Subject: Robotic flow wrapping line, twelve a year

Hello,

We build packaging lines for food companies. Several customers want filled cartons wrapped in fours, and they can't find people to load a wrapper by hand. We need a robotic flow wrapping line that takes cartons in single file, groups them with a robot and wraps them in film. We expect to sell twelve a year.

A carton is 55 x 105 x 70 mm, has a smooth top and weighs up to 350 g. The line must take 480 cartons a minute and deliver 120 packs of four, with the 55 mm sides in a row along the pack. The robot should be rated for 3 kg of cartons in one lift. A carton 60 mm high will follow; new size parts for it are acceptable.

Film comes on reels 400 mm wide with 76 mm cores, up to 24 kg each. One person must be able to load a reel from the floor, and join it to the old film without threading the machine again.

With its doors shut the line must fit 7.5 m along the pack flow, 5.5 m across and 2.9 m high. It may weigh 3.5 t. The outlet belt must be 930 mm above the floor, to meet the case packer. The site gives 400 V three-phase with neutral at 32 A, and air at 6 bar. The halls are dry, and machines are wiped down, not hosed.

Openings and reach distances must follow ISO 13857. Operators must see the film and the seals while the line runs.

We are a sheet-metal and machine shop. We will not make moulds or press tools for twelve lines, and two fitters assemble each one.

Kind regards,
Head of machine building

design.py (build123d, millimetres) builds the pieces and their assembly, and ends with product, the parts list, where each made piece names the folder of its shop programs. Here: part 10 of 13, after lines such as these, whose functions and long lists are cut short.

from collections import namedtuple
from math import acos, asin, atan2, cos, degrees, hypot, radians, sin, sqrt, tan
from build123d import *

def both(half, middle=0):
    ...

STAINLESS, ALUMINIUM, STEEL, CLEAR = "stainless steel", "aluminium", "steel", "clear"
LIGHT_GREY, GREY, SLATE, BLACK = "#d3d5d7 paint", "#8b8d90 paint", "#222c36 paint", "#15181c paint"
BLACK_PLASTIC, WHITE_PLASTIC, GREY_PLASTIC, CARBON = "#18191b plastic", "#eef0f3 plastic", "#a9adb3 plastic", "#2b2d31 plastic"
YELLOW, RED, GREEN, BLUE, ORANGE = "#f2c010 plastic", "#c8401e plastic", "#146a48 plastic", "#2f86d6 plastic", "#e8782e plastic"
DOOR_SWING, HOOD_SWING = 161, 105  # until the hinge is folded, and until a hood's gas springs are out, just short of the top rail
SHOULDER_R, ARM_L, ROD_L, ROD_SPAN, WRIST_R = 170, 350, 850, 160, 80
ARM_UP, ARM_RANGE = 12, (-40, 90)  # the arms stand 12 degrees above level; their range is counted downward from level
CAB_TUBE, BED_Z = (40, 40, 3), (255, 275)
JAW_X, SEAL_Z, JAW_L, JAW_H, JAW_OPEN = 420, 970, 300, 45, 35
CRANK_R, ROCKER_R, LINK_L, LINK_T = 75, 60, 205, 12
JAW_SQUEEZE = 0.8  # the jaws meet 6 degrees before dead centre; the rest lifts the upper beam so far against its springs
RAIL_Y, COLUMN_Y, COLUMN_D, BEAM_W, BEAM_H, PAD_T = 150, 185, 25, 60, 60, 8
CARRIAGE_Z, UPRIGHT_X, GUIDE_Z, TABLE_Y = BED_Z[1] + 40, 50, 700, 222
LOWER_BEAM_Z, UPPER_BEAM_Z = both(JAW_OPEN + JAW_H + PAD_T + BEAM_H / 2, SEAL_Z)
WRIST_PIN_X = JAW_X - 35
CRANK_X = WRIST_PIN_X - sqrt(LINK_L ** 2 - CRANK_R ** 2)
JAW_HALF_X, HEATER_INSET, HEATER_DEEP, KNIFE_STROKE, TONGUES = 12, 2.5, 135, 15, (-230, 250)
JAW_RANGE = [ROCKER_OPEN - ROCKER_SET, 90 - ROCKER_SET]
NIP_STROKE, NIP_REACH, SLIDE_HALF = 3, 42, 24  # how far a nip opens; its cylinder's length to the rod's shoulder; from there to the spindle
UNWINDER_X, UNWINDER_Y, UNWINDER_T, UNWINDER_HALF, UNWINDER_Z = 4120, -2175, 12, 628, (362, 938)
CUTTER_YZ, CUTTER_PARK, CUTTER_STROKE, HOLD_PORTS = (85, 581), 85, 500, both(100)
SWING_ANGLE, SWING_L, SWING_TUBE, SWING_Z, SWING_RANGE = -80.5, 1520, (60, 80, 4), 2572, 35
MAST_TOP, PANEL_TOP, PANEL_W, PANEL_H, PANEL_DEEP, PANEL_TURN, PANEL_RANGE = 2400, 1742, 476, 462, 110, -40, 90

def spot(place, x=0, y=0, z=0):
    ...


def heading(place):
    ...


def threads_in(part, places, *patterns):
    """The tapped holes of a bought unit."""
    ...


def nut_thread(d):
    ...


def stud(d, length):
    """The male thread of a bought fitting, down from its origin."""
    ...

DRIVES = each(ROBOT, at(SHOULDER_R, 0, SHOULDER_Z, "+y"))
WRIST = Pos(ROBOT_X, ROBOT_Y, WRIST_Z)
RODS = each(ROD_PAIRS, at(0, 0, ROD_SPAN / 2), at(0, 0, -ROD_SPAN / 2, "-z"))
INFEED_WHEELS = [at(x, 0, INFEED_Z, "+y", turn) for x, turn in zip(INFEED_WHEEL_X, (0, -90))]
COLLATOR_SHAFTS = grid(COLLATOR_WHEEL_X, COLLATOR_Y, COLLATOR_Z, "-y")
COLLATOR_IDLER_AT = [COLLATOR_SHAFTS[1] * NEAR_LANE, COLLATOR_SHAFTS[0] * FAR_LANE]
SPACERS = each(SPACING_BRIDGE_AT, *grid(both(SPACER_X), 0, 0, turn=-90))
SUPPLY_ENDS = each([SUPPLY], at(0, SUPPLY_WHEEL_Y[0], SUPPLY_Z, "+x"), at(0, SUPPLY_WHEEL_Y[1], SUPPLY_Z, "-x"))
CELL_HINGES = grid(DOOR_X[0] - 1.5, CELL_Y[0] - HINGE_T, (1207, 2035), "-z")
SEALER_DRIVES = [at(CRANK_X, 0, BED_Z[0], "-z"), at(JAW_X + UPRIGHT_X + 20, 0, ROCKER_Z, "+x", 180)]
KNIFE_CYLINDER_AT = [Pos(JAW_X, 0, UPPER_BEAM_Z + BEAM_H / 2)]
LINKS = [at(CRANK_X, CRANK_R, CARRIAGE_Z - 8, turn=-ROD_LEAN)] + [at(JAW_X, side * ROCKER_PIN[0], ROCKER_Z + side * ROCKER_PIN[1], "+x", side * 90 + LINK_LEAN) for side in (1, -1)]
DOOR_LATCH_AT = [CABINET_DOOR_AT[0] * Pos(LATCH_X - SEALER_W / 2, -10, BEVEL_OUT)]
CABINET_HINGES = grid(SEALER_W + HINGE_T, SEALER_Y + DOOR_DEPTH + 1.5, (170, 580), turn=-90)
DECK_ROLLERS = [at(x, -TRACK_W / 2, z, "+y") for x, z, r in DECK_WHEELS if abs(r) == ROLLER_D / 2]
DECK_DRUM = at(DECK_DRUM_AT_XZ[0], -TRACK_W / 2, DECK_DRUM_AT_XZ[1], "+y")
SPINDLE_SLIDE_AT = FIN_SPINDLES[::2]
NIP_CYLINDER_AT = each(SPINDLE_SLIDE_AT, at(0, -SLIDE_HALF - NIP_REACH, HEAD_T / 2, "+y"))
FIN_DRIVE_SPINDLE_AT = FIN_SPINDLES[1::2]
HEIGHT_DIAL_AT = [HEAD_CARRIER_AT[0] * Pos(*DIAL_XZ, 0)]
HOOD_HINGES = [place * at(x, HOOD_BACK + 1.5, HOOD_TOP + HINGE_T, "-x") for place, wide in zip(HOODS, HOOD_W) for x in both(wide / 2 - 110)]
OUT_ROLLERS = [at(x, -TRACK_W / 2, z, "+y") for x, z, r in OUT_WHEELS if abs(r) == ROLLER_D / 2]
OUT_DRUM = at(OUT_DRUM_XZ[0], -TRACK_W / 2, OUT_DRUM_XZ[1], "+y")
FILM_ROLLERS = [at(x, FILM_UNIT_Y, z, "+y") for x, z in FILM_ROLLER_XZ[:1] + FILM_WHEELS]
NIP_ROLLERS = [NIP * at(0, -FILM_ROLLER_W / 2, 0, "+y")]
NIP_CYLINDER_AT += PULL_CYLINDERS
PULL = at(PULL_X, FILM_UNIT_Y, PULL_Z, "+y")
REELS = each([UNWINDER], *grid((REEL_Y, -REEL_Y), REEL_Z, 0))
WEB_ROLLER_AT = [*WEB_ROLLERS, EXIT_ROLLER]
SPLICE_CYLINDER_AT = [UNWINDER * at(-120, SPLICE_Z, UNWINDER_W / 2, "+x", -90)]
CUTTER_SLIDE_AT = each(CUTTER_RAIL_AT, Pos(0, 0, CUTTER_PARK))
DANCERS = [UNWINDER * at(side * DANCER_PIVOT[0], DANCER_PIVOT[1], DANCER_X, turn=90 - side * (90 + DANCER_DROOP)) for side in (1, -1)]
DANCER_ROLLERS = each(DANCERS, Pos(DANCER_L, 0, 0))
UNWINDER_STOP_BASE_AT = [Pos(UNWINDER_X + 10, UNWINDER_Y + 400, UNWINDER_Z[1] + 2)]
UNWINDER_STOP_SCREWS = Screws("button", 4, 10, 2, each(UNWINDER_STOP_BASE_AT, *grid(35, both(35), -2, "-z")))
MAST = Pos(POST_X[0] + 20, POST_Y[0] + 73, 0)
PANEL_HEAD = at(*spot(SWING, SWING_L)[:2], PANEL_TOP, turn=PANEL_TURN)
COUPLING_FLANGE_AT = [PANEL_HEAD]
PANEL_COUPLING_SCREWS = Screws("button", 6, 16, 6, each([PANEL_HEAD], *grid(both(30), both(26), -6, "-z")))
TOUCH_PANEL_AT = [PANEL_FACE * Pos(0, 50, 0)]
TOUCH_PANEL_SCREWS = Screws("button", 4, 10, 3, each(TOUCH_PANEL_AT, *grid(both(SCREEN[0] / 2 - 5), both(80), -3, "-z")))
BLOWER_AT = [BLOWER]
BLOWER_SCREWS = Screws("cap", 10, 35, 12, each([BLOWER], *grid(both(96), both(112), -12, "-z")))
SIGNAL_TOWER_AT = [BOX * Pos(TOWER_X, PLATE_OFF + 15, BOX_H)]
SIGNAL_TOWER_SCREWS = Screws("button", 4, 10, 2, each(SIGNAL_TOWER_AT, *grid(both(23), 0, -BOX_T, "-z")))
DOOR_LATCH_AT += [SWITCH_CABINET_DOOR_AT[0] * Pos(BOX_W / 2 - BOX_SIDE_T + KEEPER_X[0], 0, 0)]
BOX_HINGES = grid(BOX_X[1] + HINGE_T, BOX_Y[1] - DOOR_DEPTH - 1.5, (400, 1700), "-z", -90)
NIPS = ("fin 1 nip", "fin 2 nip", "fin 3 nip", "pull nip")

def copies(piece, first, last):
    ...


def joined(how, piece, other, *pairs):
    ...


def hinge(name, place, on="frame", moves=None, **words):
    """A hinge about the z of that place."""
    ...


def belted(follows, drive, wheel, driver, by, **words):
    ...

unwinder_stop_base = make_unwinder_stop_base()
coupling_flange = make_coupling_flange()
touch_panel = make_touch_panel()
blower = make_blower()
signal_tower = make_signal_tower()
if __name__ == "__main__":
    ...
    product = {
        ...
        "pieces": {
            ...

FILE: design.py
            "Dancer arm": {"folder": "dancer_arm", "material": "aluminium 6061-T6", "finish": STAINLESS},
            "Spring post": {"bought": "spring post 8 x 66, M6, with head", "material": "stainless steel 304", "grams": 28, "finish": STAINLESS, "threads": stud(6, 9)},
            "Dancer spring": {"bought": "extension spring 16 x 1.6 with hooks, free length 220, 0.16 N/mm", "material": "stainless steel 304", "grams": 60, "finish": STAINLESS},
            "Splicer plate": {"folder": "splicer_plate", "material": "stainless steel 304", "finish": STAINLESS},
            "Wing plate": {"folder": "wing_plate", "material": "stainless steel 304", "finish": STAINLESS},
            "Diagram plate": {"folder": "diagram_plate", "material": "aluminium 6061-T6", "finish": BLACK},
            "Lever valve": {"bought": "lever valve 3/2 for a panel, ports behind", "material": "PA6", "grams": 80, "finish": BLUE},
            "Reel sensor": {"bought": "ultrasonic reel diameter sensor M18, 24 V, on a hollow 320 stalk with M8 stud", "material": "stainless steel 304", "grams": 390, "finish": STAINLESS, "threads": stud(8, UNWINDER_T)},
            "Tape link": {"folder": "tape_link", "material": "stainless steel 304", "finish": STAINLESS},
            "Tape rod": {"folder": "tape_rod", "material": "stainless steel 303", "finish": STAINLESS},
            "Film clip": {"bought": "clamp collar 16 with a spring finger", "material": "stainless steel 304", "grams": 70, "finish": STAINLESS},
            "Unwinder cover": {"folder": "unwinder_cover", "material": "stainless steel 304", "finish": STAINLESS},
            "Unwinder stop base": {"bought": "emergency stop station 110 with guard, two opening contacts", "material": "PC", "grams": 330, "finish": YELLOW, "threads": threads_in(unwinder_stop_base, UNWINDER_STOP_BASE_AT, UNWINDER_STOP_SCREWS)},
            "White web": {"bought": "white wrapping film, 290 wide", "material": "PP", "grams": 50, "finish": "#f0efee plastic", "prop": True, "flexible": True},
            "Outlet post": {"folder": "outlet_post", "material": "stainless steel 304", "finish": STAINLESS},
            "Mast foot": {"folder": "mast_foot", "material": "mild steel S235", "finish": LIGHT_GREY},
            "Mast": {"folder": "mast", "material": "mild steel S235", "finish": LIGHT_GREY},
            "Mast head": {"folder": "mast_head", "material": "mild steel S235", "finish": LIGHT_GREY},
            "Swivel base": {"bought": "support arm top joint 60 x 80 with friction brake and stops", "material": "aluminium", "grams": 2100, "finish": LIGHT_GREY},
            "Swivel elbow": {"bought": "support arm top joint 60 x 80 with friction brake and stops", "material": "aluminium", "grams": 2600, "finish": LIGHT_GREY},
            "Swing beam": {"folder": "swing_beam", "material": "aluminium 6063-T6", "finish": LIGHT_GREY},
            "Arm elbow": {"bought": "support arm angle piece 90 degrees, 60 x 80", "material": "aluminium", "grams": 1500, "finish": LIGHT_GREY},
            "Drop tube": {"folder": "drop_tube", "material": "aluminium 6063-T6", "finish": LIGHT_GREY},
            "Coupling head": {"bought": "support arm enclosure coupling 130 with friction brake and stops", "material": "aluminium", "grams": 900, "finish": LIGHT_GREY},
            "Coupling flange": {"bought": "support arm enclosure coupling 130 with friction brake and stops", "material": "aluminium", "grams": 500, "finish": LIGHT_GREY, "threads": threads_in(coupling_flange, COUPLING_FLANGE_AT, PANEL_COUPLING_SCREWS)},
            "Panel cap": {"folder": "panel_cap", "material": "aluminium 6061-T6", "finish": LIGHT_GREY},
            "Panel side": {"folder": "panel_side", "material": "aluminium 6061-T6", "finish": LIGHT_GREY},
            "Panel front": {"folder": "panel_front", "material": "aluminium 6061-T6", "finish": "#c2c3c5 paint"},
            "Touch panel": {"bought": "touch panel 12 inch, 24 V 20 W", "material": "aluminium", "grams": 2500, "finish": "#22262c plastic", "threads": threads_in(touch_panel, TOUCH_PANEL_AT, TOUCH_PANEL_SCREWS)},
            "Touch screen": {"bought": "touch panel 12 inch, 24 V 20 W", "material": "glass", "grams": 250, "finish": "#dbe6f5 plastic"},
            "Green button": {"bought": "lit push button 22.5, green, 24 V", "material": "PC", "grams": 25, "finish": "#62dca8 plastic", "threads": stud(22, 16)},
            "Selector switch": {"bought": "selector switch 22.5, 24 V", "material": "PC", "grams": 30, "finish": BLACK_PLASTIC, "threads": stud(22, 16)},
            "Panel back": {"folder": "panel_back", "material": "aluminium 6061-T6", "finish": LIGHT_GREY},
            "Blower": {"bought": "side-channel vacuum blower 400 V 1.5 kW with silencer, relief valve and 24 V suck-or-blow valve", "material": "aluminium", "grams": 22400, "finish": "#9b9c9e paint", "threads": threads_in(blower, BLOWER_AT, BLOWER_SCREWS)},
            "Camera": {"bought": "machine vision camera 24 V with lens, on a foot", "material": "aluminium", "grams": 380, "finish": GREY_PLASTIC},
            "Switch cabinet back": {"folder": "switch_cabinet_back", "material": "mild steel S235", "finish": SLATE},
            "Switch cabinet side": {"folder": "switch_cabinet_side", "material": "mild steel S235", "finish": "#4a484b paint"},
            "Cable entry": {"bought": "membrane cable entry plate 320 x 140, 33 ports, IP54", "material": "rubber EPDM", "grams": 380, "finish": "black rubber"},
            "Mounting plate": {"folder": "mounting_plate", "material": "galvanised steel DX51D", "finish": "zinc steel"},
            "Servo drive": {"bought": "double-axis servo drive 400 V, 2 x 6 A, 18 A peak, with brake outputs and safe torque off", "material": "aluminium", "grams": 2900, "finish": "#4d5257 plastic"},
            "Motion controller": {"bought": "motion controller 24 V 30 W with input and output modules", "material": "ABS", "grams": 1900, "finish": "#4d5257 plastic"},
            "Safety controller": {"bought": "two-channel safety controller 24 V", "material": "ABS", "grams": 400, "finish": YELLOW},
            "Power supply": {"bought": "power supply 400 V to 24 V 20 A and 48 V 5 A", "material": "aluminium", "grams": 1800, "finish": ALUMINIUM},
            "Contactor": {"bought": "safety contactor 400 V 32 A, coil 24 V", "material": "PA6", "grams": 550, "finish": GREY_PLASTIC},
            "Heater relays": {"bought": "four-zone temperature regulator with solid-state relays 230 V 10 A and breakers", "material": "aluminium", "grams": 1300, "finish": BLACK_PLASTIC},
            "Main switch": {"bought": "four-pole isolator and breaker 400 V 32 A, 230 V to neutral, with mains filter", "material": "steel", "grams": 3200, "finish": GREY_PLASTIC},
            "Isolator handle": {"bought": "door-coupled isolator handle for a 10 mm square shaft and three padlocks, IP65", "material": "PA6", "grams": 220, "finish": RED},
            "Valve terminal": {"bought": "valve terminal with filter regulator, dump valve and six 5/2 valves 24 V, 6 bar", "material": "aluminium", "grams": 1700, "finish": GREY_PLASTIC},
            "Filter fan": {"bought": "filter fan 24 V 12 W, 240 square", "material": "ABS", "grams": 900, "finish": "#d9d7d3 plastic"},
            "Signal tower": {"bought": "signal tower 50, three lamps and buzzer, 24 V", "material": "PC", "grams": 260, "finish": BLACK_PLASTIC, "threads": threads_in(signal_tower, SIGNAL_TOWER_AT, SIGNAL_TOWER_SCREWS)},
            "Tower lens": {"bought": "signal tower 50, three lamps and buzzer, 24 V", "material": "PC", "grams": 30, "finish": "#e6e9ee plastic"},
            "Switch cabinet door": {"folder": "switch_cabinet_door", "material": "mild steel S235", "finish": "#4a484b paint"},
            "Turning cradle": {"folder": "turning_cradle", "material": "stainless steel 304", "finish": STAINLESS},
            "Former web": {"bought": "clear wrapping film, 400 wide", "material": "PP", "grams": 50, "finish": CLEAR, "prop": True, "flexible": True},
            "Rivet nut M5": {"bought": "countersunk stainless rivet nut M5", "material": "stainless steel 304", "grams": 2, "finish": STAINLESS, "threads": nut_thread(5)},
            "Rivet nut M6": {"bought": "countersunk stainless rivet nut M6", "material": "stainless steel 304", "grams": 4, "finish": STAINLESS, "threads": nut_thread(6)},
            "Rivet nut M8": {"bought": "countersunk stainless rivet nut M8", "material": "stainless steel 304", "grams": 7, "finish": STAINLESS, "threads": nut_thread(8)},
            "Button screw M4x10": {"bought": "ISO7380 M4x10", "finish": STAINLESS},
            "Button screw M5x16": {"bought": "ISO7380 M5x16", "finish": STAINLESS},
            "Button screw M6x16": {"bought": "ISO7380 M6x16", "finish": STAINLESS},
            "Button screw M6x25": {"bought": "ISO7380 M6x25", "finish": STAINLESS},
            "Button screw M8x20": {"bought": "ISO7380 M8x20", "finish": STAINLESS},
            "Cap screw M3x8": {"bought": "ISO4762 M3x8", "finish": STAINLESS},
            "Cap screw M4x25": {"bought": "ISO4762 M4x25", "finish": STAINLESS},
            "Cap screw M5x30": {"bought": "ISO4762 M5x30", "finish": STAINLESS},
            "Cap screw M6x20": {"bought": "ISO4762 M6x20", "finish": STAINLESS},
            "Cap screw M6x80": {"bought": "ISO4762 M6x80", "finish": STAINLESS},
            "Cap screw M8x45": {"bought": "ISO4762 M8x45", "finish": STAINLESS},
            "Cap screw M10x35": {"bought": "ISO4762 M10x35", "finish": STAINLESS},
            "Set screw M6x8": {"bought": "ISO4026 M6x8", "finish": STAINLESS},
        },
        "bodies": {
            "frame": [],
            "arm 1": ["Reducer output-1", "Arm hub-1", "Flange dowel-1", "Arm tube-1", "Elbow plug-1", "Elbow bar-1", *copies("Ball stud", 1, 2),
                *copies("Cap screw M6x20", 1, 7)],
            "arm 2": ["Reducer output-2", "Arm hub-2", "Flange dowel-2", "Arm tube-2", "Elbow plug-2", "Elbow bar-2", *copies("Ball stud", 3, 4),
                *copies("Cap screw M6x20", 8, 14)],
            "arm 3": ["Reducer output-3", "Arm hub-3", "Flange dowel-3", "Arm tube-3", "Elbow plug-3", "Elbow bar-3", *copies("Ball stud", 5, 6),
                *copies("Cap screw M6x20", 15, 21)],
            "rotor 1": ["Bearing 6002 inner-1", "Bearing 6004 inner-1", "Shaft key-14", "Reducer input-1", "Rotor shaft-1", "Shoulder rotor-1", "Brake disc-1", "Encoder disc-1"],
            "rotor 2": ["Bearing 6002 inner-2", "Bearing 6004 inner-2", "Shaft key-15", "Reducer input-2", "Rotor shaft-2", "Shoulder rotor-2", "Brake disc-2", "Encoder disc-2"],
            "rotor 3": ["Bearing 6002 inner-3", "Bearing 6004 inner-3", "Shaft key-16", "Reducer input-3", "Rotor shaft-3", "Shoulder rotor-3", "Brake disc-3", "Encoder disc-3"],
            "platform": [*copies("Ball stud", 7, 12), "Platform-1", "Turn actuator case-1", *copies("Button screw M5x16", 15, 17)],
            "gripper": ["Turn actuator output-1", "Tool flange-1", "Manifold-1", *copies("Manifold cap", 1, 2), "Hose spigot-1", *copies("Suction head", 1, 8),
                *copies("Suction cup", 1, 24), *copies("Bore plug", 1, 9), *copies("Hose nipple", 1, 16), "Vacuum switch-1", *copies("Rivet nut M5", 1, 16),
                *copies("Rivet nut M6", 1, 2), *copies("Button screw M4x10", 1, 2), *copies("Cap screw M4x25", 22, 23), *copies("Cap screw M5x30", 31, 50),
                *copies("Cap screw M6x20", 22, 23)],
            "rod 1": [*copies("Rod socket", 1, 2), "Forearm rod-1", *copies("Ball cup", 1, 2), *copies("Spring pin", 1, 2), *copies("Rod spring", 1, 4)],
            "rod 2": [*copies("Rod socket", 3, 4), "Forearm rod-2", *copies("Ball cup", 3, 4), *copies("Spring pin", 3, 4)],
            "rod 3": [*copies("Rod socket", 5, 6), "Forearm rod-3", *copies("Ball cup", 5, 6), *copies("Spring pin", 5, 6), *copies("Rod spring", 5, 8)],
            "rod 4": [*copies("Rod socket", 7, 8), "Forearm rod-4", *copies("Ball cup", 7, 8), *copies("Spring pin", 7, 8)],
            "rod 5": [*copies("Rod socket", 9, 10), "Forearm rod-5", *copies("Ball cup", 9, 10), *copies("Spring pin", 9, 10), *copies("Rod spring", 9, 12)],
            "rod 6": [*copies("Rod socket", 11, 12), "Forearm rod-6", *copies("Ball cup", 11, 12), *copies("Spring pin", 11, 12)],
            "infeed nose": [*copies("Flange bearing insert", 1, 2), "Infeed wheel-1", "Collator tail shaft-2", "Set screw M6x8-3"],
            "infeed": ["Drive output-1", "Flange bearing insert-3", "Drive shaft-1", "Shaft key-1", "Shaft key-10", "Infeed wheel-2", *copies("Set screw M6x8", 4, 5)],
            "collator": [*copies("Bearing 6004 inner", 9, 10), "Drive output-2", *copies("Flange bearing insert", 4, 5), "Drive shaft-2", "Shaft key-2", "Shaft key-11",
                "Collator wheel-1", "Set screw M6x8-6", "Set screw M6x8-8", *copies("Set collar", 3, 4), "Set screw M6x8-42", "Set screw M6x8-43"],
            "collator tail": [*copies("Bearing 6004 inner", 7, 8), "Drive output-3", "Flange bearing insert-6", "Shaft key-3", "Shaft key-12", "Collator wheel-2",
                "Collator tail shaft-1", "Set screw M6x8-7", "Set screw M6x8-9", *copies("Set collar", 1, 2), "Set screw M6x8-40", "Set screw M6x8-41"],
            "spacing 1": ["Spacing motor shaft-1", "Spacing wheel-1", "Set screw M6x8-10"],
            "spacing 2": ["Spacing motor shaft-2", "Spacing wheel-2", "Set screw M6x8-11"],
            "supply idler": [*copies("Bearing 6001 outer", 1, 2), "Chain idler-1"],
            "supply": ["Drive output-4", "Flange bearing insert-7", "Shaft key-4", "Shaft key-13", "Chain wheel-1", "Chain wheel shaft-1", *copies("Set screw M6x8", 12, 13)],
            "cell door": [*copies("Hinge flap", 1, 2), "Guard magnet-1", "Door hinge stile-1", "Door head-1", "Door pane-1", "Door lock stile-1",
                *copies("Button screw M5x16", 59, 60), *copies("Button screw M5x16", 63, 64), *copies("Cap screw M8x45", 50, 51)],
            "carriage": [*copies("Guide block", 1, 4), "Sealer drive case-2", "Carriage base-1", "Carriage upright-1", *copies("Carriage gusset", 1, 2),
                *copies("Bush block", 1, 2), *copies("Ball bush", 1, 2), "Jaw table-1", "Link pin-2", *copies("Button screw M6x16", 79, 82), *copies("Cap screw M6x20", 70, 85),
                *copies("Cap screw M8x45", 52, 62), *copies("Cap screw M10x35", 21, 24)],
            "jaw travel": ["Sealer drive shaft-1", "Travel crank-1", "Link pin-1"],
            "jaw closing": ["Sealer drive shaft-2", "Rocker-1", "Jaw pin-1", "Jaw pin-3"],
            "columns": ["Yoke-1", *copies("Jaw column", 1, 2), *copies("Jaw spring", 1, 2), *copies("Spring bolt", 1, 2), "Jaw pin-4", *copies("Cap screw M10x35", 25, 26)],
            "upper jaw": ["Upper beam-1", "Insulating pad-2",
                "Knife cylinder-1", *copies("Jaw half", 3, 4), *copies("Cartridge heater", 5, 8), *copies("Cap screw M6x80", 1, 2),
                *copies("Cap screw M6x80", 7, 10), *copies("Set screw M6x8", 23, 26)],
            "lower jaw": [*copies("Ball bush", 3, 4), "Lower beam-1", "Insulating pad-1", *copies("Jaw half", 1, 2), *copies("Cartridge heater", 1, 4), "Jaw pin-2",
                *copies("Cap screw M6x80", 3, 6), *copies("Set screw M6x8", 19, 22)],
            "knife": ["Knife piston-1", "Knife-1", "Set screw M6x8-18"],
            "travel rod": ["Link-1", *copies("Link bush", 1, 2)],
            "lower link": ["Link-2", *copies("Link bush", 3, 4)],
            "upper link": ["Link-3", *copies("Link bush", 5, 6)],
            "cabinet door": [*copies("Hinge flap", 3, 4), "Guard magnet-2", "Cabinet door-1", "Door latch-1", *copies("Rivet nut M5", 37, 40),
                *copies("Button screw M5x16", 71, 74)],
            "deck head": [*copies("Bearing 6001 outer", 3, 4), "Belt roller-1"],
            "deck snub 1": [*copies("Bearing 6001 outer", 5, 6), "Belt roller-2"],
            "deck snub 2": [*copies("Bearing 6001 outer", 7, 8), "Belt roller-3"],
            "deck tail": [*copies("Bearing 6001 outer", 9, 10), "Belt roller-4"],
            "deck belt": ["Bearing 6004 inner-4", "Drive output-5", "Drum shell-1", *copies("Drum hub", 1, 2), "Drive shaft-3", "Shaft key-5", "Set screw M6x8-27"],
            "fin 1 front": [*copies("Bearing 6002 inner", 4, 5), "Fin spindle-1", "Fin wheel-1", "Fin gear-1", "Set screw M6x8-28"],
            "fin 1": [*copies("Bearing 6002 inner", 6, 7), "Fin drive spindle-1", "Fin wheel-2", "Fin gear-2", "Fin drive output-1", "Set screw M6x8-29", "Set screw M6x8-34"],
            "fin 2 front": [*copies("Bearing 6002 inner", 8, 9), "Fin spindle-2", "Fin wheel-3", "Fin gear-3", "Set screw M6x8-30"],
            "fin 2": [*copies("Bearing 6002 inner", 10, 11), "Fin drive spindle-2", "Fin wheel-4", "Fin gear-4", "Fin drive output-2", "Set screw M6x8-31", "Set screw M6x8-35"],
            "fin 3 front": [*copies("Bearing 6002 inner", 12, 13), "Fin spindle-3", "Fin wheel-5", "Fin gear-5", "Set screw M6x8-32"],
            "fin 3": [*copies("Bearing 6002 inner", 14, 15), "Fin drive spindle-3", "Fin wheel-6", "Fin gear-6", "Fin drive output-3", "Set screw M6x8-33", "Set screw M6x8-36"],
            "jaw hood": [*copies("Hinge flap", 5, 6), "Guard magnet-3", *copies("Jaw hood hoop", 1, 2), *copies("Jaw hood rail", 1, 2), *copies("Jaw hood frame", 1, 2),
                "Hood handle-1", "Jaw hood pane-1", *copies("Jaw hood window", 1, 2), *copies("Spring peg", 1, 2), *copies("Rivet nut M5", 59, 66),
                *copies("Rivet nut M5", 79, 80), *copies("Rivet nut M5", 83, 84), *copies("Button screw M4x10", 57, 70), *copies("Button screw M5x16", 119, 126),
                *copies("Button screw M5x16", 139, 140), *copies("Button screw M5x16", 143, 144), *copies("Button screw M8x20", 70, 71)],
            "fin hood": [*copies("Hinge flap", 7, 8), "Guard magnet-4", *copies("Fin hood hoop", 1, 2), *copies("Fin hood rail", 1, 2), *copies("Fin hood frame", 1, 2),
                "Hood handle-2", "Fin hood pane-1", "Fin hood window-1", *copies("Spring peg", 3, 4), *copies("Rivet nut M5", 67, 72), *copies("Rivet nut M5", 87, 88),
                *copies("Rivet nut M5", 91, 92), *copies("Button screw M4x10", 71, 75), *copies("Button screw M5x16", 127, 132), *copies("Button screw M5x16", 147, 148),
                *copies("Button screw M5x16", 151, 152), *copies("Button screw M8x20", 72, 73)],
            "discharge nose": [*copies("Bearing 6001 outer", 11, 12), "Belt roller-5"],
            "discharge snub 1": [*copies("Bearing 6001 outer", 13, 14), "Belt roller-6"],
            "discharge snub 2": [*copies("Bearing 6001 outer", 15, 16), "Belt roller-7"],
            "discharge tail": [*copies("Bearing 6001 outer", 17, 18), "Belt roller-8"],
            "discharge": ["Bearing 6004 inner-5", "Drum shell-2", *copies("Drum hub", 3, 4), "Drive shaft-4", "Shaft key-9", "Worm motor output-1"],
            "film inlet": [*copies("Bearing 6001 outer", 19, 20), "Film roller-1"],
            "nip": [*copies("Bearing 6001 outer", 25, 26), "Film roller-4"],
            "film outlet": [*copies("Bearing 6001 outer", 21, 22), "Film roller-2"],
            "film upper": [*copies("Bearing 6001 outer", 23, 24), "Film roller-3"],
            "film pull": ["Bearing 6004 inner-6", "Drive output-6", "Shaft key-6", "Pull shaft-1", "Pull roller-1", "Set screw M6x8-37"],
            "near reel": [*copies("Bearing 6207 inner", 1, 2), "Drive output-7", "Shaft key-7", "Reel spindle-1", "Reel mandrel-1", *copies("Mandrel ledge", 1, 3),
                "White reel-1", "Set screw M6x8-38"],
            "far reel": [*copies("Bearing 6207 inner", 3, 4), "Drive output-8", "Shaft key-8", "Reel spindle-2", "Reel mandrel-2", *copies("Mandrel ledge", 4, 6),
                "Clear reel-1", "Set screw M6x8-39"],
            "web 1": [*copies("Bearing 6001 outer", 27, 28), "Web roller-1"],
            "web 2": [*copies("Bearing 6001 outer", 29, 30), "Web roller-2"],
            "web 3": [*copies("Bearing 6001 outer", 31, 32), "Web roller-3"],
            "web 4": [*copies("Bearing 6001 outer", 33, 34), "Web roller-4"],
            "web 5": [*copies("Bearing 6001 outer", 35, 36), "Web roller-5"],
            "web 6": [*copies("Bearing 6001 outer", 37, 38), "Web roller-6"],
            "web exit": [*copies("Bearing 6001 outer", 39, 40), "Web roller-7"],
            "splicer": ["Splice piston-1", "Press bar-1", "Press pad-1", *copies("Cap screw M6x20", 111, 112)],
            "near dancer": [*copies("Bearing 6001 inner", 41, 42), "Flange bearing insert-8", "Film roller axle-4", "Dancer shaft-1", *copies("Dancer arm", 1, 2),
                "Spring post-1", *copies("Button screw M6x16", 129, 130)],
            "far dancer": [*copies("Bearing 6001 inner", 43, 44), "Flange bearing insert-9", "Film roller axle-5", "Dancer shaft-2", *copies("Dancer arm", 3, 4),
                "Spring post-2", *copies("Button screw M6x16", 131, 132)],
            "near dancer roller": [*copies("Bearing 6001 outer", 41, 42), "Film roller-5"],
            "far dancer roller": [*copies("Bearing 6001 outer", 43, 44), "Film roller-6"],
            "swing arm": ["Swivel elbow-1", "Swing beam-1", "Arm elbow-1", "Drop tube-1", "Coupling head-1", *copies("Rivet nut M8", 37, 44),
                *copies("Button screw M8x20", 108, 115)],
            "panel": ["Stop button-3", "Stop collar-3", *copies("Amber button", 3, 4), *copies("Button nut", 7, 12), "Coupling flange-1", *copies("Panel cap", 1, 2),
                *copies("Panel side", 1, 2), "Panel front-1", "Touch panel-1", "Touch screen-1", "Green button-1", *copies("Selector switch", 1, 2), "Panel back-1",
                *copies("Button screw M4x10", 109, 120), *copies("Button screw M6x16", 143, 146), *copies("Button screw M6x25", 86, 89)],
            "switch door": [*copies("Hinge flap", 9, 10), "Door latch-2", "Isolator handle-1", "Switch cabinet door-1", *copies("Rivet nut M5", 93, 94),
                *copies("Rivet nut M5", 135, 136), *copies("Rivet nut M5", 139, 140), "Rivet nut M5-142", *copies("Button screw M5x16", 169, 170),
                *copies("Button screw M5x16", 211, 212), *copies("Button screw M5x16", 215, 216), "Button screw M5x16-218"],
            "collator idler 1": [*copies("Bearing 6004 outer", 7, 8), "Collator idler-1"],
            "collator idler 2": [*copies("Bearing 6004 outer", 9, 10), "Collator idler-2"],
            "fin 1 nip": [*copies("Bearing 6002 outer", 4, 5), "Spindle slide-1", "Nip piston-1"],
            "fin 2 nip": [*copies("Bearing 6002 outer", 8, 9), "Spindle slide-2", "Nip piston-2"],
            "fin 3 nip": [*copies("Bearing 6002 outer", 12, 13), "Spindle slide-3", "Nip piston-3"],
            "pull nip": [*copies("Bearing 6001 inner", 25, 26), "Nip axle-1", *copies("Nip piston", 4, 5), *copies("Nip block", 1, 2),
                *copies("Button screw M6x25", 49, 50)],
            "cutter 1": ["Cutter slide-1"],
            "cutter 2": ["Cutter slide-2"],
            "height dial": ["Height dial-1"],
            "cabinet latch": ["Latch barrel-1"],
            "switch latch": ["Latch barrel-2"],
        },
        "joins": [
            *joined("crimp", "Rivet nut M5", "Cabinet front post", (31, 1), (32, 1), (33, 2), (34, 2), (35, 2), (36, 2)),
            *joined("crimp", "Rivet nut M5", "Cabinet front rail", (73, 2), (74, 2)),
            *joined("crimp", "Rivet nut M5", "Deck fascia", (75, 1), (76, 1)),
            *joined("crimp", "Rivet nut M5", "Cabinet band", (29, 1), (30, 1)),
            *joined("crimp", "Rivet nut M5", "Mounting plate", (95, 1), (96, 1), (97, 1), (98, 1), (99, 1), (100, 1), (101, 1), (102, 1), (103, 1), (104, 1), (105, 1),
                (106, 1), (107, 1), (108, 1), (109, 1), (110, 1), (111, 1), (112, 1), (113, 1), (114, 1), (115, 1), (116, 1), (117, 1), (118, 1), (119, 1), (120, 1), (121, 1),
                (122, 1), (123, 1), (124, 1), (125, 1), (126, 1), (127, 1), (128, 1), (129, 1), (130, 1), (131, 1), (132, 1), (141, 1)),
            *joined("crimp", "Rivet nut M5", "Manifold", (1, 1), (2, 1), (3, 1), (4, 1), (5, 1), (6, 1), (7, 1), (8, 1), (9, 1), (10, 1), (11, 1), (12, 1), (13, 1), (14, 1),
                (15, 1), (16, 1)),
            *joined("crimp", "Rivet nut M5", "Switch cabinet door", (93, 1), (94, 1), (135, 1), (136, 1), (139, 1), (140, 1), (142, 1)),
            *joined("crimp", "Rivet nut M5", "Cabinet door", (37, 1), (38, 1), (39, 1), (40, 1)),
            *joined("crimp", "Rivet nut M5", "Head cover", (41, 1), (42, 1), (43, 2), (44, 2), (45, 3), (46, 3), (47, 1), (48, 1), (49, 2), (50, 2), (51, 3), (52, 3), (53, 2),
                (54, 2)),
            *joined("crimp", "Rivet nut M5", "Jaw hood hoop", (59, 1), (60, 1), (61, 1), (62, 1), (63, 2), (64, 2), (65, 2), (66, 2)),
            *joined("crimp", "Rivet nut M5", "Fin hood hoop", (67, 1), (68, 1), (69, 2), (70, 2), (71, 1), (72, 2)),

            *joined("crimp", "Rivet nut M5", "Hinge ledge", (77, 1), (78, 1), (81, 1), (82, 1), (85, 1), (86, 1), (89, 1), (90, 1)),
            *joined("crimp", "Rivet nut M5", "Jaw hood rail", (79, 1), (80, 1), (83, 1), (84, 1)),
            *joined("crimp", "Rivet nut M5", "Fin hood rail", (87, 1), (88, 1), (91, 1), (92, 1)),
            *joined("crimp", "Rivet nut M5", "Switch cabinet side", (133, 2), (134, 2), (137, 2), (138, 2)),
            *joined("crimp", "Rivet nut M6", "Manifold", (1, 1), (2, 1)),
            *joined("crimp", "Rivet nut M6", "Infeed beam", (3, 1), (4, 1)),
            *joined("crimp", "Rivet nut M6", "Pedestal post", (5, 2), (6, 2)),
            *joined("crimp", "Rivet nut M6", "Collator outrigger", (49, 3), (50, 3), (51, 4), (52, 4), (53, 5), (54, 5)),
            *joined("crimp", "Rivet nut M6", "Front top rail", (55, 1), (57, 1), (59, 1), (61, 1)),
            *joined("crimp", "Rivet nut M6", "Body rail", (56, 2), (58, 2), (60, 2), (62, 2), (63, 3), (64, 2), (65, 3), (66, 2), (67, 3), (68, 2), (69, 3), (70, 2), (71, 3),
                (72, 2), (73, 3), (74, 2), (75, 3), (76, 2), (77, 3), (78, 2)),
            *joined("crimp", "Rivet nut M6", "Cabinet front post", (79, 1), (80, 1), (81, 1), (82, 2), (83, 2), (84, 2)),
            *joined("crimp", "Rivet nut M6", "Cabinet front rail", (85, 2), (86, 2)),
            *joined("crimp", "Rivet nut M6", "Far runner", (100, 1), (101, 1), (102, 1), (103, 1)),
            *joined("crimp", "Rivet nut M6", "Supply leg", (7, 1), (8, 1), (9, 2), (10, 2), (12, 1), (14, 1), (16, 1), (18, 1), (20, 2), (22, 2), (24, 2), (26, 2), (43, 3),
                (44, 3), (45, 3), (46, 3), (47, 3), (48, 3)),
            *joined("crimp", "Rivet nut M6", "Supply beam", (11, 1), (13, 1), (15, 1), (17, 1), (19, 1), (21, 1), (23, 1), (25, 1), (27, 1), (28, 1), (29, 1), (30, 1), (31, 1),
                (32, 1), (33, 1), (34, 1), (35, 1), (36, 1), (37, 1), (38, 1), (39, 1), (40, 1), (41, 1), (42, 1)),
            *joined("crimp", "Rivet nut M6", "Belt bed", (87, 1), (88, 1), (89, 1), (90, 1), (96, 2), (97, 2), (98, 2), (99, 2)),
            *joined("crimp", "Rivet nut M6", "Hinge ledge", (91, 1), (92, 1), (93, 1), (94, 1), (95, 1)),
            *joined("crimp", "Rivet nut M8", "Film unit foot", (31, 1), (32, 1)),
            *joined("crimp", "Rivet nut M8", "Sleeper", (1, 1), (2, 1), (3, 1), (4, 1), (45, 1), (46, 1)),
            *joined("crimp", "Rivet nut M8", "Long roof rail", (27, 1), (28, 1), (29, 2), (30, 2), (33, 1), (34, 1)),
            *joined("crimp", "Rivet nut M8", "Side roof rail", (23, 1), (24, 1), (25, 2), (26, 2), (35, 1), (36, 1)),
            *joined("crimp", "Rivet nut M8", "Infeed beam", (5, 1), (6, 1), (7, 1), (8, 1), (9, 1), (10, 1)),
            *joined("crimp", "Rivet nut M8", "Collator outrigger", (11, 1), (12, 1), (13, 2), (14, 2)),
            *joined("crimp", "Rivet nut M8", "Swing beam", (37, 1), (38, 1), (39, 1), (40, 1)),
            *joined("crimp", "Rivet nut M8", "Drop tube", (41, 1), (42, 1), (43, 1), (44, 1)),
            *joined("crimp", "Rivet nut M8", "Cell post", (15, 4), (16, 1), (17, 2), (18, 3), (19, 1), (20, 2), (21, 3), (22, 4)),
            *joined("weld", "Side sill", "Rear sill", (1, 1), (2, 1)),
            ["Side sill-1", "Short front sill-1", "weld"],
            *joined("weld", "Side sill", "Sleeper", (1, 1), (2, 1)),
            *joined("weld", "Side sill", "Cell post", (1, 1), (1, 4), (2, 2), (2, 3)),
            *joined("weld", "Side sill", "Post gusset", (1, 1), (1, 2), (2, 3), (2, 4)),
            ["Side sill-2", "Long front sill-1", "weld"],
            *joined("weld", "Rear sill", "Cell post", (1, 3), (1, 4)),
            ["Short front sill-1", "Cell post-1", "weld"],
            ["Long front sill-1", "Cell post-2", "weld"],
            *joined("weld", "Cell post", "Long roof rail", (1, 1), (2, 1), (3, 2), (4, 2)),
            *joined("weld", "Cell post", "Side roof rail", (1, 1), (2, 2), (3, 2), (4, 1)),
            *joined("weld", "Cell post", "Long knee brace", (1, 1), (2, 3), (3, 4), (4, 2)),
            *joined("weld", "Cell post", "Side knee brace", (1, 1), (2, 3), (3, 4), (4, 2)),
            *joined("weld", "Cell post", "Post gusset", (1, 1), (2, 3), (3, 4), (4, 2)),
            *joined("weld", "Long roof rail", "Side roof rail", (1, 1), (1, 2), (2, 1), (2, 2)),
            *joined("weld", "Long roof rail", "Long knee brace", (1, 1), (1, 3), (2, 2), (2, 4)),
            *joined("weld", "Long roof rail", "Roof beam", (1, 1), (1, 2), (2, 1), (2, 2)),
            *joined("weld", "Side roof rail", "Side knee brace", (1, 1), (1, 2), (2, 3), (2, 4)),
            ["Roof beam-1", "Robot pad-1", "weld"],
            ["Roof beam-2", "Blower pad-1", "weld"],
            *joined("glue", "Shoulder stator", "Motor housing", (1, 1), (2, 2), (3, 3)),
            *joined("glue", "Shoulder rotor", "Rotor shaft", (1, 1), (2, 2), (3, 3)),
            *joined("press", "Bearing 6004 outer", "Motor housing", (1, 1), (2, 2), (3, 3)),
            *joined("press", "Bearing 6004 inner", "Rotor shaft", (1, 1), (2, 2), (3, 3)),
            *joined("press", "Bearing 6002 inner", "Rotor shaft", (1, 1), (2, 2), (3, 3)),
            *joined("press", "Encoder disc", "Rotor shaft", (1, 1), (2, 2), (3, 3)),
            *joined("press", "Cover insert", "Drive cover", (1, 1), (2, 1), (3, 1), (4, 1), (5, 2), (6, 2), (7, 2), (8, 2), (9, 3), (10, 3), (11, 3), (12, 3)),
            *joined("press", "Flange dowel", "Reducer output", (1, 1), (2, 2), (3, 3)),
            *joined("glue", "Arm tube", "Arm hub", (1, 1), (2, 2), (3, 3)),
            *joined("glue", "Arm tube", "Elbow plug", (1, 1), (2, 2), (3, 3)),
            *joined("glue", "Elbow bar", "Elbow plug", (1, 1), (2, 2), (3, 3)),
            *joined("glue", "Forearm rod", "Rod socket", (1, 1), (1, 2), (2, 3), (2, 4), (3, 5), (3, 6), (4, 7), (4, 8), (5, 9), (5, 10), (6, 11), (6, 12)),
            *joined("glue", "Forearm rod", "Spring pin", (1, 1), (1, 2), (2, 3), (2, 4), (3, 5), (3, 6), (4, 7), (4, 8), (5, 9), (5, 10), (6, 11), (6, 12)),
            *joined("press", "Ball cup", "Rod socket", (1, 1), (2, 2), (3, 3), (4, 4), (5, 5), (6, 6), (7, 7), (8, 8), (9, 9), (10, 10), (11, 11), (12, 12)),
            *joined("weld", "Manifold", "Manifold cap", (1, 1), (1, 2)),
            ["Manifold-1", "Hose spigot-1", "weld"],
            *joined("weld", "Pedestal foot", "Pedestal post", (1, 1), (1, 2)),
            *joined("weld", "Pedestal post", "Infeed beam", (1, 1), (2, 1)),
            *joined("weld", "Infeed beam", "Collator outrigger", (1, 1), (1, 2)),
            *joined("press", "Flange bearing insert", "Collator tail shaft", (1, 2), (2, 2), (6, 1)),
            *joined("press", "Flange bearing insert", "Drive shaft", (3, 1), (4, 2), (5, 2)),
            *joined("press", "Bearing 6001 outer", "Chain idler", (1, 1), (2, 1)),
            *joined("press", "Bearing 6001 inner", "Chain idler axle", (1, 1), (2, 1)),
            ["Flange bearing insert-7", "Chain wheel shaft-1", "press"],
            *joined("clamp", "Product sensor", "Sensor bridge", (1, 1), (2, 2)),
            ["Low front pane-1", "Long guard rail-1", "glue"],
            ["Left front pane-1", "Long guard rail-1", "rests"],
            ["Supply pane-1", "Long guard rail-1", "rests"],
            ["Right front pane-1", "Supply pane-1", "rests"],
            ["Left rear panel-1", "Long guard rail-2", "rests"],
            *joined("rests", "Right rear panel", "Long guard rail", (1, 2), (2, 2)),
            ["Side pane-2", "Side guard rail-2", "rests"],
            ["End pane-1", "Side guard rail-2", "rests"],
            *joined("glue", "Low front pane", "Mullion", (1, 3), (1, 5)),
            ["Long gasket-1", "Left front pane-1", "glue"],
            ["Long gasket-2", "Infeed pane-1", "glue"],
            ["Short gasket-1", "Right front pane-1", "glue"],
            ["Short gasket-2", "Side pane-1", "glue"],
            ["Door pane-1", "Door hinge stile-1", "glue"],
            ["Door pane-1", "Door head-1", "glue"],
            ["Door pane-1", "Door lock stile-1", "glue"],
            ["Guard magnet-1", "Door lock stile-1", "glue"],
            *joined("weld", "Base rail", "Base end", (1, 1), (1, 2), (2, 1), (2, 2)),
            *joined("weld", "Base rail", "Collator outrigger", (1, 3), (1, 4), (1, 5)),
            ["Base rail-1", "Film unit foot-1", "weld"],
            ["Base rail-1", "Left main plate-1", "weld"],
            ["Base rail-1", "Right main plate-1", "weld"],
            ["Base rail-2", "Body rail-3", "weld"],
            *joined("weld", "Base end", "Body rail", (1, 3), (2, 3)),
            *joined("weld", "Base end", "End rail", (1, 1), (2, 3)),
            ["Film unit foot-1", "Foot cap-1", "weld"],
            ["Front post-1", "Left main plate-1", "weld"],
            *joined("weld", "Front post", "Body rail", (1, 1), (2, 1)),
            *joined("weld", "Front post", "Front top rail", (1, 1), (2, 1)),
            *joined("weld", "Front post", "End rail", (1, 1), (1, 2), (2, 3), (2, 4)),
            *joined("weld", "Front post", "End panel", (1, 1), (2, 2)),
            ["Front post-2", "Right main plate-1", "weld"],
            *joined("weld", "Rear post", "Body rail", (1, 2), (1, 3), (2, 2), (2, 3)),
            *joined("weld", "Rear post", "End rail", (1, 1), (1, 2), (2, 3), (2, 4)),
            *joined("weld", "Rear post", "End panel", (1, 1), (2, 2)),
            ["Left main plate-1", "Right main plate-1", "weld"],
            ["Left main plate-1", "Body rail-1", "weld"],
            ["Right main plate-1", "Body rail-1", "weld"],
            *joined("weld", "Front top rail", "End rail", (1, 2), (1, 4)),
            *joined("weld", "End rail", "End panel", (1, 1), (2, 1), (3, 2), (4, 2)),
            *joined("press", "Grommet", "Left main plate", (1, 1), (2, 1), (3, 1), (4, 1), (6, 1), (7, 1), (8, 1), (9, 1)),
            ["Grommet-5", "Right main plate-1", "press"],
            ["Light strip-1", "Body rail-1", "glue"],
            *joined("weld", "Cabinet front post", "Cabinet side rail", (1, 1), (1, 2), (2, 3), (2, 4)),
            *joined("weld", "Cabinet front post", "Cabinet front rail", (1, 1), (1, 2), (2, 1), (2, 2)),
            *joined("weld", "Cabinet side rail", "Cabinet side rail", (5, 1), (5, 2), (6, 3), (6, 4)),
            ["Travel crank-1", "Sealer drive shaft-1", "press"],
            ["Rocker-1", "Sealer drive shaft-2", "press"],
            *joined("press", "Jaw pin", "Rocker", (1, 1), (3, 1)),
            ["Jaw pin-2", "Lower beam-1", "press"],
            ["Jaw pin-4", "Yoke-1", "press"],
            *joined("glue", "Ball bush", "Bush block", (1, 1), (2, 2)),
            *joined("glue", "Ball bush", "Lower beam", (3, 1), (4, 1)),
            *joined("press", "Link bush", "Link", (1, 1), (2, 1), (3, 2), (4, 2), (5, 3), (6, 3)),
            ["Door latch-1", "Cabinet door-1", "press"],
            ["Guard magnet-2", "Cabinet door-1", "glue"],
            *joined("press", "Bearing 6001 outer", "Belt roller", (3, 1), (4, 1), (5, 2), (6, 2), (7, 3), (8, 3), (9, 4), (10, 4), (11, 5), (12, 5), (13, 6), (14, 6), (15, 7),
                (16, 7), (17, 8), (18, 8)),
            *joined("press", "Bearing 6001 inner", "Belt roller axle", (3, 1), (4, 1), (5, 2), (6, 2), (7, 3), (8, 3), (9, 4), (10, 4), (11, 5), (12, 5), (13, 6), (14, 6),
                (15, 7), (16, 7), (17, 8), (18, 8)),
            *joined("press", "Drum hub", "Drum shell", (1, 1), (2, 1), (3, 2), (4, 2)),
            *joined("press", "Drum hub", "Drive shaft", (1, 3), (2, 3), (3, 4), (4, 4)),
            *joined("press", "Bearing 6004 outer", "Bearing flange", (4, 1), (5, 2)),
            *joined("press", "Bearing 6004 inner", "Drive shaft", (4, 3), (5, 4), (9, 2), (10, 2)),
            *joined("press", "Bearing 6002 outer", "Spindle slide", (4, 1), (5, 1), (8, 2), (9, 2), (12, 3), (13, 3)),
            *joined("press", "Bearing 6002 outer", "Head plate", (6, 1), (7, 1), (10, 2), (11, 2), (14, 3), (15, 3)),
            *joined("press", "Bearing 6002 inner", "Fin spindle", (4, 1), (5, 1), (8, 2), (9, 2), (12, 3), (13, 3)),
            *joined("press", "Bearing 6002 inner", "Fin drive spindle", (6, 1), (7, 1), (10, 2), (11, 2), (14, 3), (15, 3)),
            *joined("press", "Fin wheel", "Fin spindle", (1, 1), (3, 2), (5, 3)),
            *joined("press", "Fin wheel", "Fin drive spindle", (2, 1), (4, 2), (6, 3)),
            *joined("weld", "Head cover", "Head cheek", (1, 1), (1, 2), (2, 3), (2, 4), (3, 5), (3, 6)),
            ["Former rear cheek-1", "Former belly-1", "weld"],
            ["Former rear cheek-1", "Former table-1", "weld"],
            ["Former front cheek-1", "Former belly-1", "weld"],
            ["Former front cheek-1", "Former table-1", "weld"],
            *joined("weld", "Jaw hood hoop", "Jaw hood rail", (1, 1), (1, 2), (2, 1), (2, 2)),
            *joined("weld", "Jaw hood hoop", "Jaw hood frame", (1, 1), (2, 2)),
            *joined("weld", "Fin hood hoop", "Fin hood rail", (1, 1), (1, 2), (2, 1), (2, 2)),
            *joined("weld", "Fin hood hoop", "Fin hood frame", (1, 1), (2, 2)),
            ["Jaw hood rail-2", "Hood handle-1", "weld"],
            ["Fin hood rail-2", "Hood handle-2", "weld"],
            *joined("glue", "Jaw hood window", "Jaw hood frame", (1, 1), (2, 2)),
            ["Fin hood window-1", "Fin hood frame-2", "glue"],
            ["Guard magnet-3", "Jaw hood rail-2", "glue"],
            ["Guard magnet-4", "Fin hood frame-2", "glue"],
            ["Worm motor output-1", "Drive shaft-4", "press"],
            *joined("press", "Bearing 6001 outer", "Film roller", (19, 1), (20, 1), (21, 2), (22, 2), (23, 3), (24, 3), (25, 4), (26, 4), (41, 5), (42, 5), (43, 6), (44, 6)),
            *joined("press", "Bearing 6001 inner", "Film roller axle", (19, 1), (20, 1), (21, 2), (22, 2), (23, 3), (24, 3), (41, 4), (42, 4), (43, 5), (44, 5)),
            *joined("press", "Bearing 6001 inner", "Nip axle", (25, 1), (26, 1)),
            ["Pull roller-1", "Pull shaft-1", "press"],
            ["Bearing 6004 outer-6", "Bearing cap-1", "press"],
            ["Bearing 6004 inner-6", "Pull shaft-1", "press"],
            ["Guard magnet-5", "Film unit side-2", "glue"],
            ["Near runner-1", "Runner cap-1", "weld"],
            *joined("weld", "Near runner", "Runner tie", (1, 1), (1, 2)),
            ["Near runner-1", "Unwinder post-1", "weld"],
            ["Near runner-1", "Unwinder gusset-1", "weld"],
            ["Far runner-1", "Runner cap-2", "weld"],
            *joined("weld", "Far runner", "Runner tie", (1, 1), (1, 2)),
            *joined("weld", "Far runner", "Cell tie", (1, 1), (1, 2)),
            *joined("weld", "Far runner", "Unwinder post", (1, 2), (1, 3)),
            *joined("weld", "Cell tie", "Tie flange", (1, 1), (2, 2)),
            ["Unwinder post-1", "Unwinder gusset-1", "weld"],
            *joined("weld", "Unwinder post", "Unwinder plate", (1, 1), (2, 1)),
            ["Unwinder post-3", "Cell tie-3", "weld"],
            ["Unwinder plate-1", "Cell tie-3", "weld"],
            *joined("press", "Bearing 6207 outer", "Reel housing", (1, 1), (2, 1), (3, 2), (4, 2)),
            *joined("press", "Bearing 6207 inner", "Reel spindle", (1, 1), (2, 1), (3, 2), (4, 2)),
            *joined("press", "Reel mandrel", "Reel spindle", (1, 1), (2, 2)),
            *joined("press", "Bearing 6001 outer", "Web roller", (27, 1), (28, 1), (29, 2), (30, 2), (31, 3), (32, 3), (33, 4), (34, 4), (35, 5), (36, 5), (37, 6), (38, 6), (39, 7), (40, 7)),
            *joined("press", "Bearing 6001 inner", "Web roller axle", (27, 1), (28, 1), (29, 2), (30, 2), (31, 3), (32, 3), (33, 4), (34, 4), (35, 5), (36, 5), (37, 6), (38, 6), (39, 7), (40, 7)),
            ["Press pad-1", "Press bar-1", "glue"],
            *joined("press", "Dancer arm", "Dancer shaft", (1, 1), (2, 1), (3, 2), (4, 2)),
            *joined("press", "Flange bearing insert", "Dancer shaft", (8, 1), (9, 2)),
            *joined("press", "Link bush", "Splicer plate", (7, 1), (8, 1)),
            *joined("clamp", "Film clip", "Tape rod", (1, 1), (2, 1), (3, 2), (4, 2)),
            *joined("rests", "White web", "Web tie bar", (1, 1), (1, 2)),
            ["Mast foot-1", "Mast-1", "weld"],
            ["Mast-1", "Mast head-1", "weld"],
            ["Touch screen-1", "Touch panel-1", "glue"],
            *joined("weld", "Switch cabinet back", "Switch cabinet side", (1, 1), (1, 2)),
            *joined("press", "Filter fan", "Switch cabinet side", (1, 1), (2, 2)),
            *joined("crimp", "Rivet nut M5", "Infeed track", (17, 1), (18, 1), (19, 1), (20, 1), (21, 2), (22, 2), (23, 2), (24, 2), (25, 2), (26, 2), (27, 1), (28, 1)),
            *joined("crimp", "Rivet nut M5", "Forming box", (55, 1), (56, 1), (57, 1), (58, 1)),
            *joined("press", "Fin spindle", "Head plate", (4, 1), (5, 1), (6, 2), (7, 2), (8, 3), (9, 3)),
            *joined("weld", "Spring peg", "Jaw hood frame", (1, 1), (2, 2)),
            *joined("weld", "Spring peg", "Fin hood frame", (3, 1), (4, 2)),
            *joined("weld", "Spring peg", "Spring bracket", (5, 1), (6, 2), (7, 3), (8, 4)),
            ["Strut sill-1", "Cabinet front post-1", "weld"],
            ["Strut sill-1", "Cabinet side rail-5", "weld"],
            *joined("press", "Flange dowel", "Drive bracket", (4, 1), (5, 1), (6, 2), (7, 2), (8, 3), (9, 3)),
            *joined("press", "Flange dowel", "Robot pad", (10, 1), (11, 1)),
            *joined("weld", "Sill boss", "Side sill", (1, 1), (2, 1), (3, 2), (4, 2)),
            *joined("weld", "Sill boss", "Base rail", (5, 1), (6, 2), (7, 1), (8, 2), (9, 1), (10, 2)),
            ["Sill boss-11", "Film unit foot-1", "weld"],
            *joined("weld", "Sill boss", "Cabinet front rail", (12, 1), (13, 1)),
            *joined("press", "Cable entry", "Switch cabinet side", (1, 1), (2, 2)),
            ["Cable entry-3", "Switch cabinet back-1", "press"],
            ["Latch keeper-1", "Cabinet front post-1", "weld"],
            ["Latch keeper-2", "Switch cabinet side-1", "weld"],
            ["Door latch-2", "Switch cabinet door-1", "press"],
            *joined("press", "Bearing 6004 outer", "Collator idler", (7, 1), (8, 1), (9, 2), (10, 2)),
            *joined("press", "Bearing 6004 inner", "Collator tail shaft", (7, 1), (8, 1)),
        ],
        "joints": [
            *[hinge(f"shoulder {k}", place, moves=f"arm {k}", range=[end + ARM_UP for end in ARM_RANGE]) for k, place in enumerate(DRIVES, 1)],
            *[hinge(f"rotor {k}", place * Pos(0, 0, 190)) for k, place in enumerate(DRIVES, 1)],
            *[{"name": f"elbow {k}", "type": "ball", "on": f"arm {(k + 1) // 2}", "moves": f"rod {k}", "at": spot(place, ROD_L), "axis": heading(place)} for k, place in enumerate(RODS, 1)],
            {"name": "wrist", "type": "ball", "on": "rod 1", "moves": "platform", "at": spot(RODS[0]), "axis": heading(RODS[0])},
            hinge("tool turn", WRIST, "platform", "gripper", range=[-90, 90]),
            # The tool's actuator turns without end; the range above is what the hoses allow
            hinge("infeed", INFEED_WHEELS[1]), hinge("infeed nose", INFEED_WHEELS[0]),
            hinge("collator", COLLATOR_SHAFTS[0]), hinge("collator tail", COLLATOR_SHAFTS[1]),
            *[hinge(f"collator idler {k}", place, on) for k, (place, on) in enumerate(zip(COLLATOR_IDLER_AT, ("collator tail", "collator")), 1)],
            *[hinge(f"spacing {k}", place) for k, place in enumerate(SPACERS, 1)],
            hinge("supply", SUPPLY_ENDS[1]), hinge("supply idler", SUPPLY_ENDS[0]),
            hinge("cell door", CELL_HINGES[0], range=[0, DOOR_SWING], holds_by="hand"),
            hinge("jaw travel", SEALER_DRIVES[0]), hinge("travel rod", LINKS[0], "jaw travel"),
            {"name": "carriage", "type": "slide", "on": "frame", "moves": "carriage", "at": [JAW_X, RAIL_Y, BED_Z[1] + 12], "axis": [1, 0, 0], "range": [CRANK_X + LINK_L - WRIST_PIN_X + end for end in both(CRANK_R)]},
            hinge("jaw closing", SEALER_DRIVES[1], "carriage", range=JAW_RANGE), hinge("lower link", LINKS[1], "jaw closing"), hinge("upper link", LINKS[2], "jaw closing"),
            {"name": "columns", "type": "slide", "on": "carriage", "moves": "columns", "at": [JAW_X, COLUMN_Y, GUIDE_Z], "axis": [0, 0, 1], "range": [-JAW_OPEN - JAW_SQUEEZE / 2, JAW_OPEN]},
            {"name": "upper jaw", "type": "slide", "on": "columns", "moves": "upper jaw", "at": [JAW_X, COLUMN_Y, UPPER_BEAM_Z], "axis": [0, 0, 1], "range": [0, JAW_SQUEEZE]},
            {"name": "lower jaw", "type": "slide", "on": "columns", "moves": "lower jaw", "at": [JAW_X, COLUMN_Y, LOWER_BEAM_Z], "axis": [0, 0, 1], "range": [-2 * JAW_OPEN, 2 * JAW_OPEN + JAW_SQUEEZE]},
            {"name": "knife", "type": "slide", "on": "upper jaw", "moves": "knife", "at": spot(KNIFE_CYLINDER_AT[0]), "axis": [0, 0, -1], "range": [0, KNIFE_STROKE]},
            hinge("cabinet door", CABINET_HINGES[0], range=[0, DOOR_SWING], holds_by="hand", after={"cabinet latch": 90}),
            hinge("cabinet latch", DOOR_LATCH_AT[0], "cabinet door", range=[0, 90], holds_by=["Door latch-1", "Latch barrel-1"]),
            *[hinge(name, place) for name, place in zip(["deck head", "deck snub 1", "deck snub 2", "deck tail"], DECK_ROLLERS)],
            hinge("deck belt", DECK_DRUM),
            *[{"name": name, "type": "slide", "on": "frame", "moves": name, "at": spot(place, z=28), "axis": heading(place), "range": [-NIP_STROKE, 0]} for name, place in zip(NIPS, NIP_CYLINDER_AT)],
            *[hinge(f"fin {k} front", place, f"fin {k} nip") for k, place in enumerate(SPINDLE_SLIDE_AT, 1)],
            *[hinge(f"fin {k}", place) for k, place in enumerate(FIN_DRIVE_SPINDLE_AT, 1)],
            hinge("height dial", HEIGHT_DIAL_AT[0] * Pos(0, 0, 200), holds_by=["Height jack-1", "Height dial-1"]),
            *[hinge(name, place, range=[0, HOOD_SWING], holds_by="hand") for name, place in zip(["jaw hood", "fin hood"], HOOD_HINGES[::2])],
            *[hinge(name, place) for name, place in zip(["discharge nose", "discharge snub 1", "discharge snub 2", "discharge tail"], OUT_ROLLERS)],
            hinge("discharge", OUT_DRUM),
            *[hinge(name, place) for name, place in zip(["film inlet", "film outlet", "film upper"], FILM_ROLLERS)],
            hinge("nip", NIP_ROLLERS[0], "pull nip"),
            hinge("film pull", PULL),
            *[hinge(name, place) for name, place in zip(["near reel", "far reel"], REELS)],
            *[hinge(name, place) for name, place in zip(["web 1", "web 2", "web 3", "web 4", "web 5", "web 6", "web exit"], WEB_ROLLER_AT)],
            *[hinge(name, place, on) for name, place, on in zip(["near dancer roller", "far dancer roller"], DANCER_ROLLERS, ["near dancer", "far dancer"])],
            *[hinge(name, place, range=span, holds_by="load") for name, place, span in zip(["near dancer", "far dancer"], DANCERS, ([-15, 3], [-3, 15]))],
            {"name": "splicer", "type": "slide", "on": "frame", "moves": "splicer", "at": spot(SPLICE_CYLINDER_AT[0], z=50), "axis": heading(SPLICE_CYLINDER_AT[0]), "range": [0, 20]},
            *[{"name": f"cutter {k}", "type": "slide", "on": "frame", "moves": f"cutter {k}", "at": spot(place), "axis": heading(place), "range": [0, CUTTER_STROKE]} for k, place in enumerate(CUTTER_SLIDE_AT, 1)],
            hinge("swing arm", MAST * Pos(0, 0, MAST_TOP + 75), range=both(SWING_RANGE), holds_by=["Swivel base-1", "Swivel elbow-1"]),
            hinge("panel", PANEL_HEAD * Pos(0, 0, 16), "swing arm", range=both(PANEL_RANGE), holds_by=["Coupling head-1", "Coupling flange-1"]),
            hinge("switch door", BOX_HINGES[0], range=[0, DOOR_SWING], holds_by="hand", after={"switch latch": -90}),
            hinge("switch latch", DOOR_LATCH_AT[1], "switch door", range=[-90, 0], holds_by=["Door latch-2", "Latch barrel-2"]),
        ],
        "loops": [
            *[{"type": "ball", "between": [f"rod {k}", "platform"], "at": spot(place), "axis": heading(place)} for k, place in enumerate(RODS[1:], 2)],
            *[{"between": pair, "at": spot(place, LINK_L), "axis": heading(place)} for pair, place in zip((["travel rod", "carriage"], ["lower link", "lower jaw"], ["upper link", "columns"]), LINKS)],
        ],
        "couples": [
            *[{"follows": f"rotor {k}", "drive": f"shoulder {k}", "ratio": 32, "between": [f"Reducer input-{k}", f"Reducer output-{k}"], "unit": True} for k in (1, 2, 3)],
            belted("infeed nose", "infeed", "Infeed wheel-1", "Infeed wheel-2", "Lug belt-1"),
            *[belted(f"collator idler {k}", drive, f"Collator idler-{k}", f"Collator wheel-{k}", f"Collator belt-{k}") for k, drive in enumerate(("collator", "collator tail"), 1)],
            belted("supply idler", "supply", "Chain idler-1", "Chain wheel-1", "Slat chain-1"),
            belted("deck head", "deck belt", "Belt roller-1", "Drum shell-1", "Deck belt-1"), belted("deck tail", "deck belt", "Belt roller-4", "Drum shell-1", "Deck belt-1"),
            belted("deck snub 1", "deck belt", "Belt roller-2", "Drum shell-1", "Deck belt-1", crossed=True), belted("deck snub 2", "deck belt", "Belt roller-3", "Drum shell-1", "Deck belt-1", crossed=True),
            *[{"follows": f"fin {k} front", "drive": f"fin {k}", "ratio": -1, "between": [f"Fin gear-{2 * k - 1}", f"Fin gear-{2 * k}"]} for k in (1, 2, 3)],
            belted("discharge nose", "discharge", "Belt roller-5", "Drum shell-2", "Discharge belt-1"), belted("discharge tail", "discharge", "Belt roller-8", "Drum shell-2", "Discharge belt-1"),
            belted("discharge snub 1", "discharge", "Belt roller-6", "Drum shell-2", "Discharge belt-1", crossed=True), belted("discharge snub 2", "discharge", "Belt roller-7", "Drum shell-2", "Discharge belt-1", crossed=True),
            {"follows": "nip", "drive": "film pull", "between": ["Film roller-4", "Pull roller-1"], "friction": True},
        ],
        "followers": [
            {"joint": "upper jaw", "between": ["Jaw half-3", "Jaw half-1"], "toward": -1},
        ],
        "drives": [
            *[{"joint": f"shoulder {k}", "by": [f"Shoulder stator-{k}", f"Shoulder rotor-{k}"], "rated": 120, "peak": 300, "speed": 600, "brake": True} for k in (1, 2, 3)],
            {"joint": "tool turn", "by": ["Turn actuator case-1", "Turn actuator output-1"], "rated": 5, "peak": 16, "speed": 720},
            {"joint": "infeed", "by": ["Drive case-1", "Drive output-1"], "rated": 23, "peak": 60, "speed": 900},
            {"joint": "collator", "by": ["Drive case-2", "Drive output-2"], "rated": 23, "peak": 60, "speed": 1800},
            {"joint": "collator tail", "by": ["Drive case-3", "Drive output-3"], "rated": 23, "peak": 60, "speed": 1800},
            *[{"joint": f"spacing {k}", "by": [f"Spacing motor-{k}", f"Spacing motor shaft-{k}"], "rated": 3, "peak": 9, "speed": 2400} for k in (1, 2)],
            {"joint": "supply", "by": ["Drive case-4", "Drive output-4"], "rated": 23, "peak": 60, "speed": 900},
            {"joint": "jaw travel", "by": ["Sealer drive case-1", "Sealer drive shaft-1"], "rated": 90, "peak": 250, "speed": 1080, "brake": True},
            {"joint": "jaw closing", "by": ["Sealer drive case-2", "Sealer drive shaft-2"], "rated": 90, "peak": 250, "speed": 1080, "brake": True},
            {"joint": "knife", "by": ["Knife cylinder-1", "Knife piston-1"], "rated": 600, "peak": 690, "speed": 400},
            {"joint": "deck belt", "by": ["Drive case-5", "Drive output-5"], "rated": 23, "peak": 60, "speed": 1800},
            *[{"joint": f"fin {k}", "by": [f"Fin drive case-{k}", f"Fin drive output-{k}"], "rated": 6, "peak": 17, "speed": 1200} for k in (1, 2, 3)],
            {"joint": "discharge", "by": ["Worm motor case-1", "Worm motor output-1"], "rated": 7, "peak": 14, "speed": 1680},
            {"joint": "film pull", "by": ["Drive case-6", "Drive output-6"], "rated": 23, "peak": 60, "speed": 1200},
            *[{"joint": name, "by": [f"Nip cylinder-{k}", f"Nip piston-{k}"], "rated": 210, "peak": 245, "speed": 50} for k, name in enumerate(NIPS, 1)],
            {"joint": "near reel", "by": ["Drive case-7", "Drive output-7"], "rated": 23, "peak": 60, "speed": 1200},
            {"joint": "far reel", "by": ["Drive case-8", "Drive output-8"], "rated": 23, "peak": 60, "speed": 1200},
            {"joint": "splicer", "by": ["Splice cylinder-1", "Splice piston-1"], "rated": 250, "peak": 290, "speed": 400},
            *[{"joint": f"cutter {k}", "by": [f"Cutter rail-{k}", f"Cutter slide-{k}"], "rated": 90, "peak": 115, "speed": 1500} for k in (1, 2)],
        ],
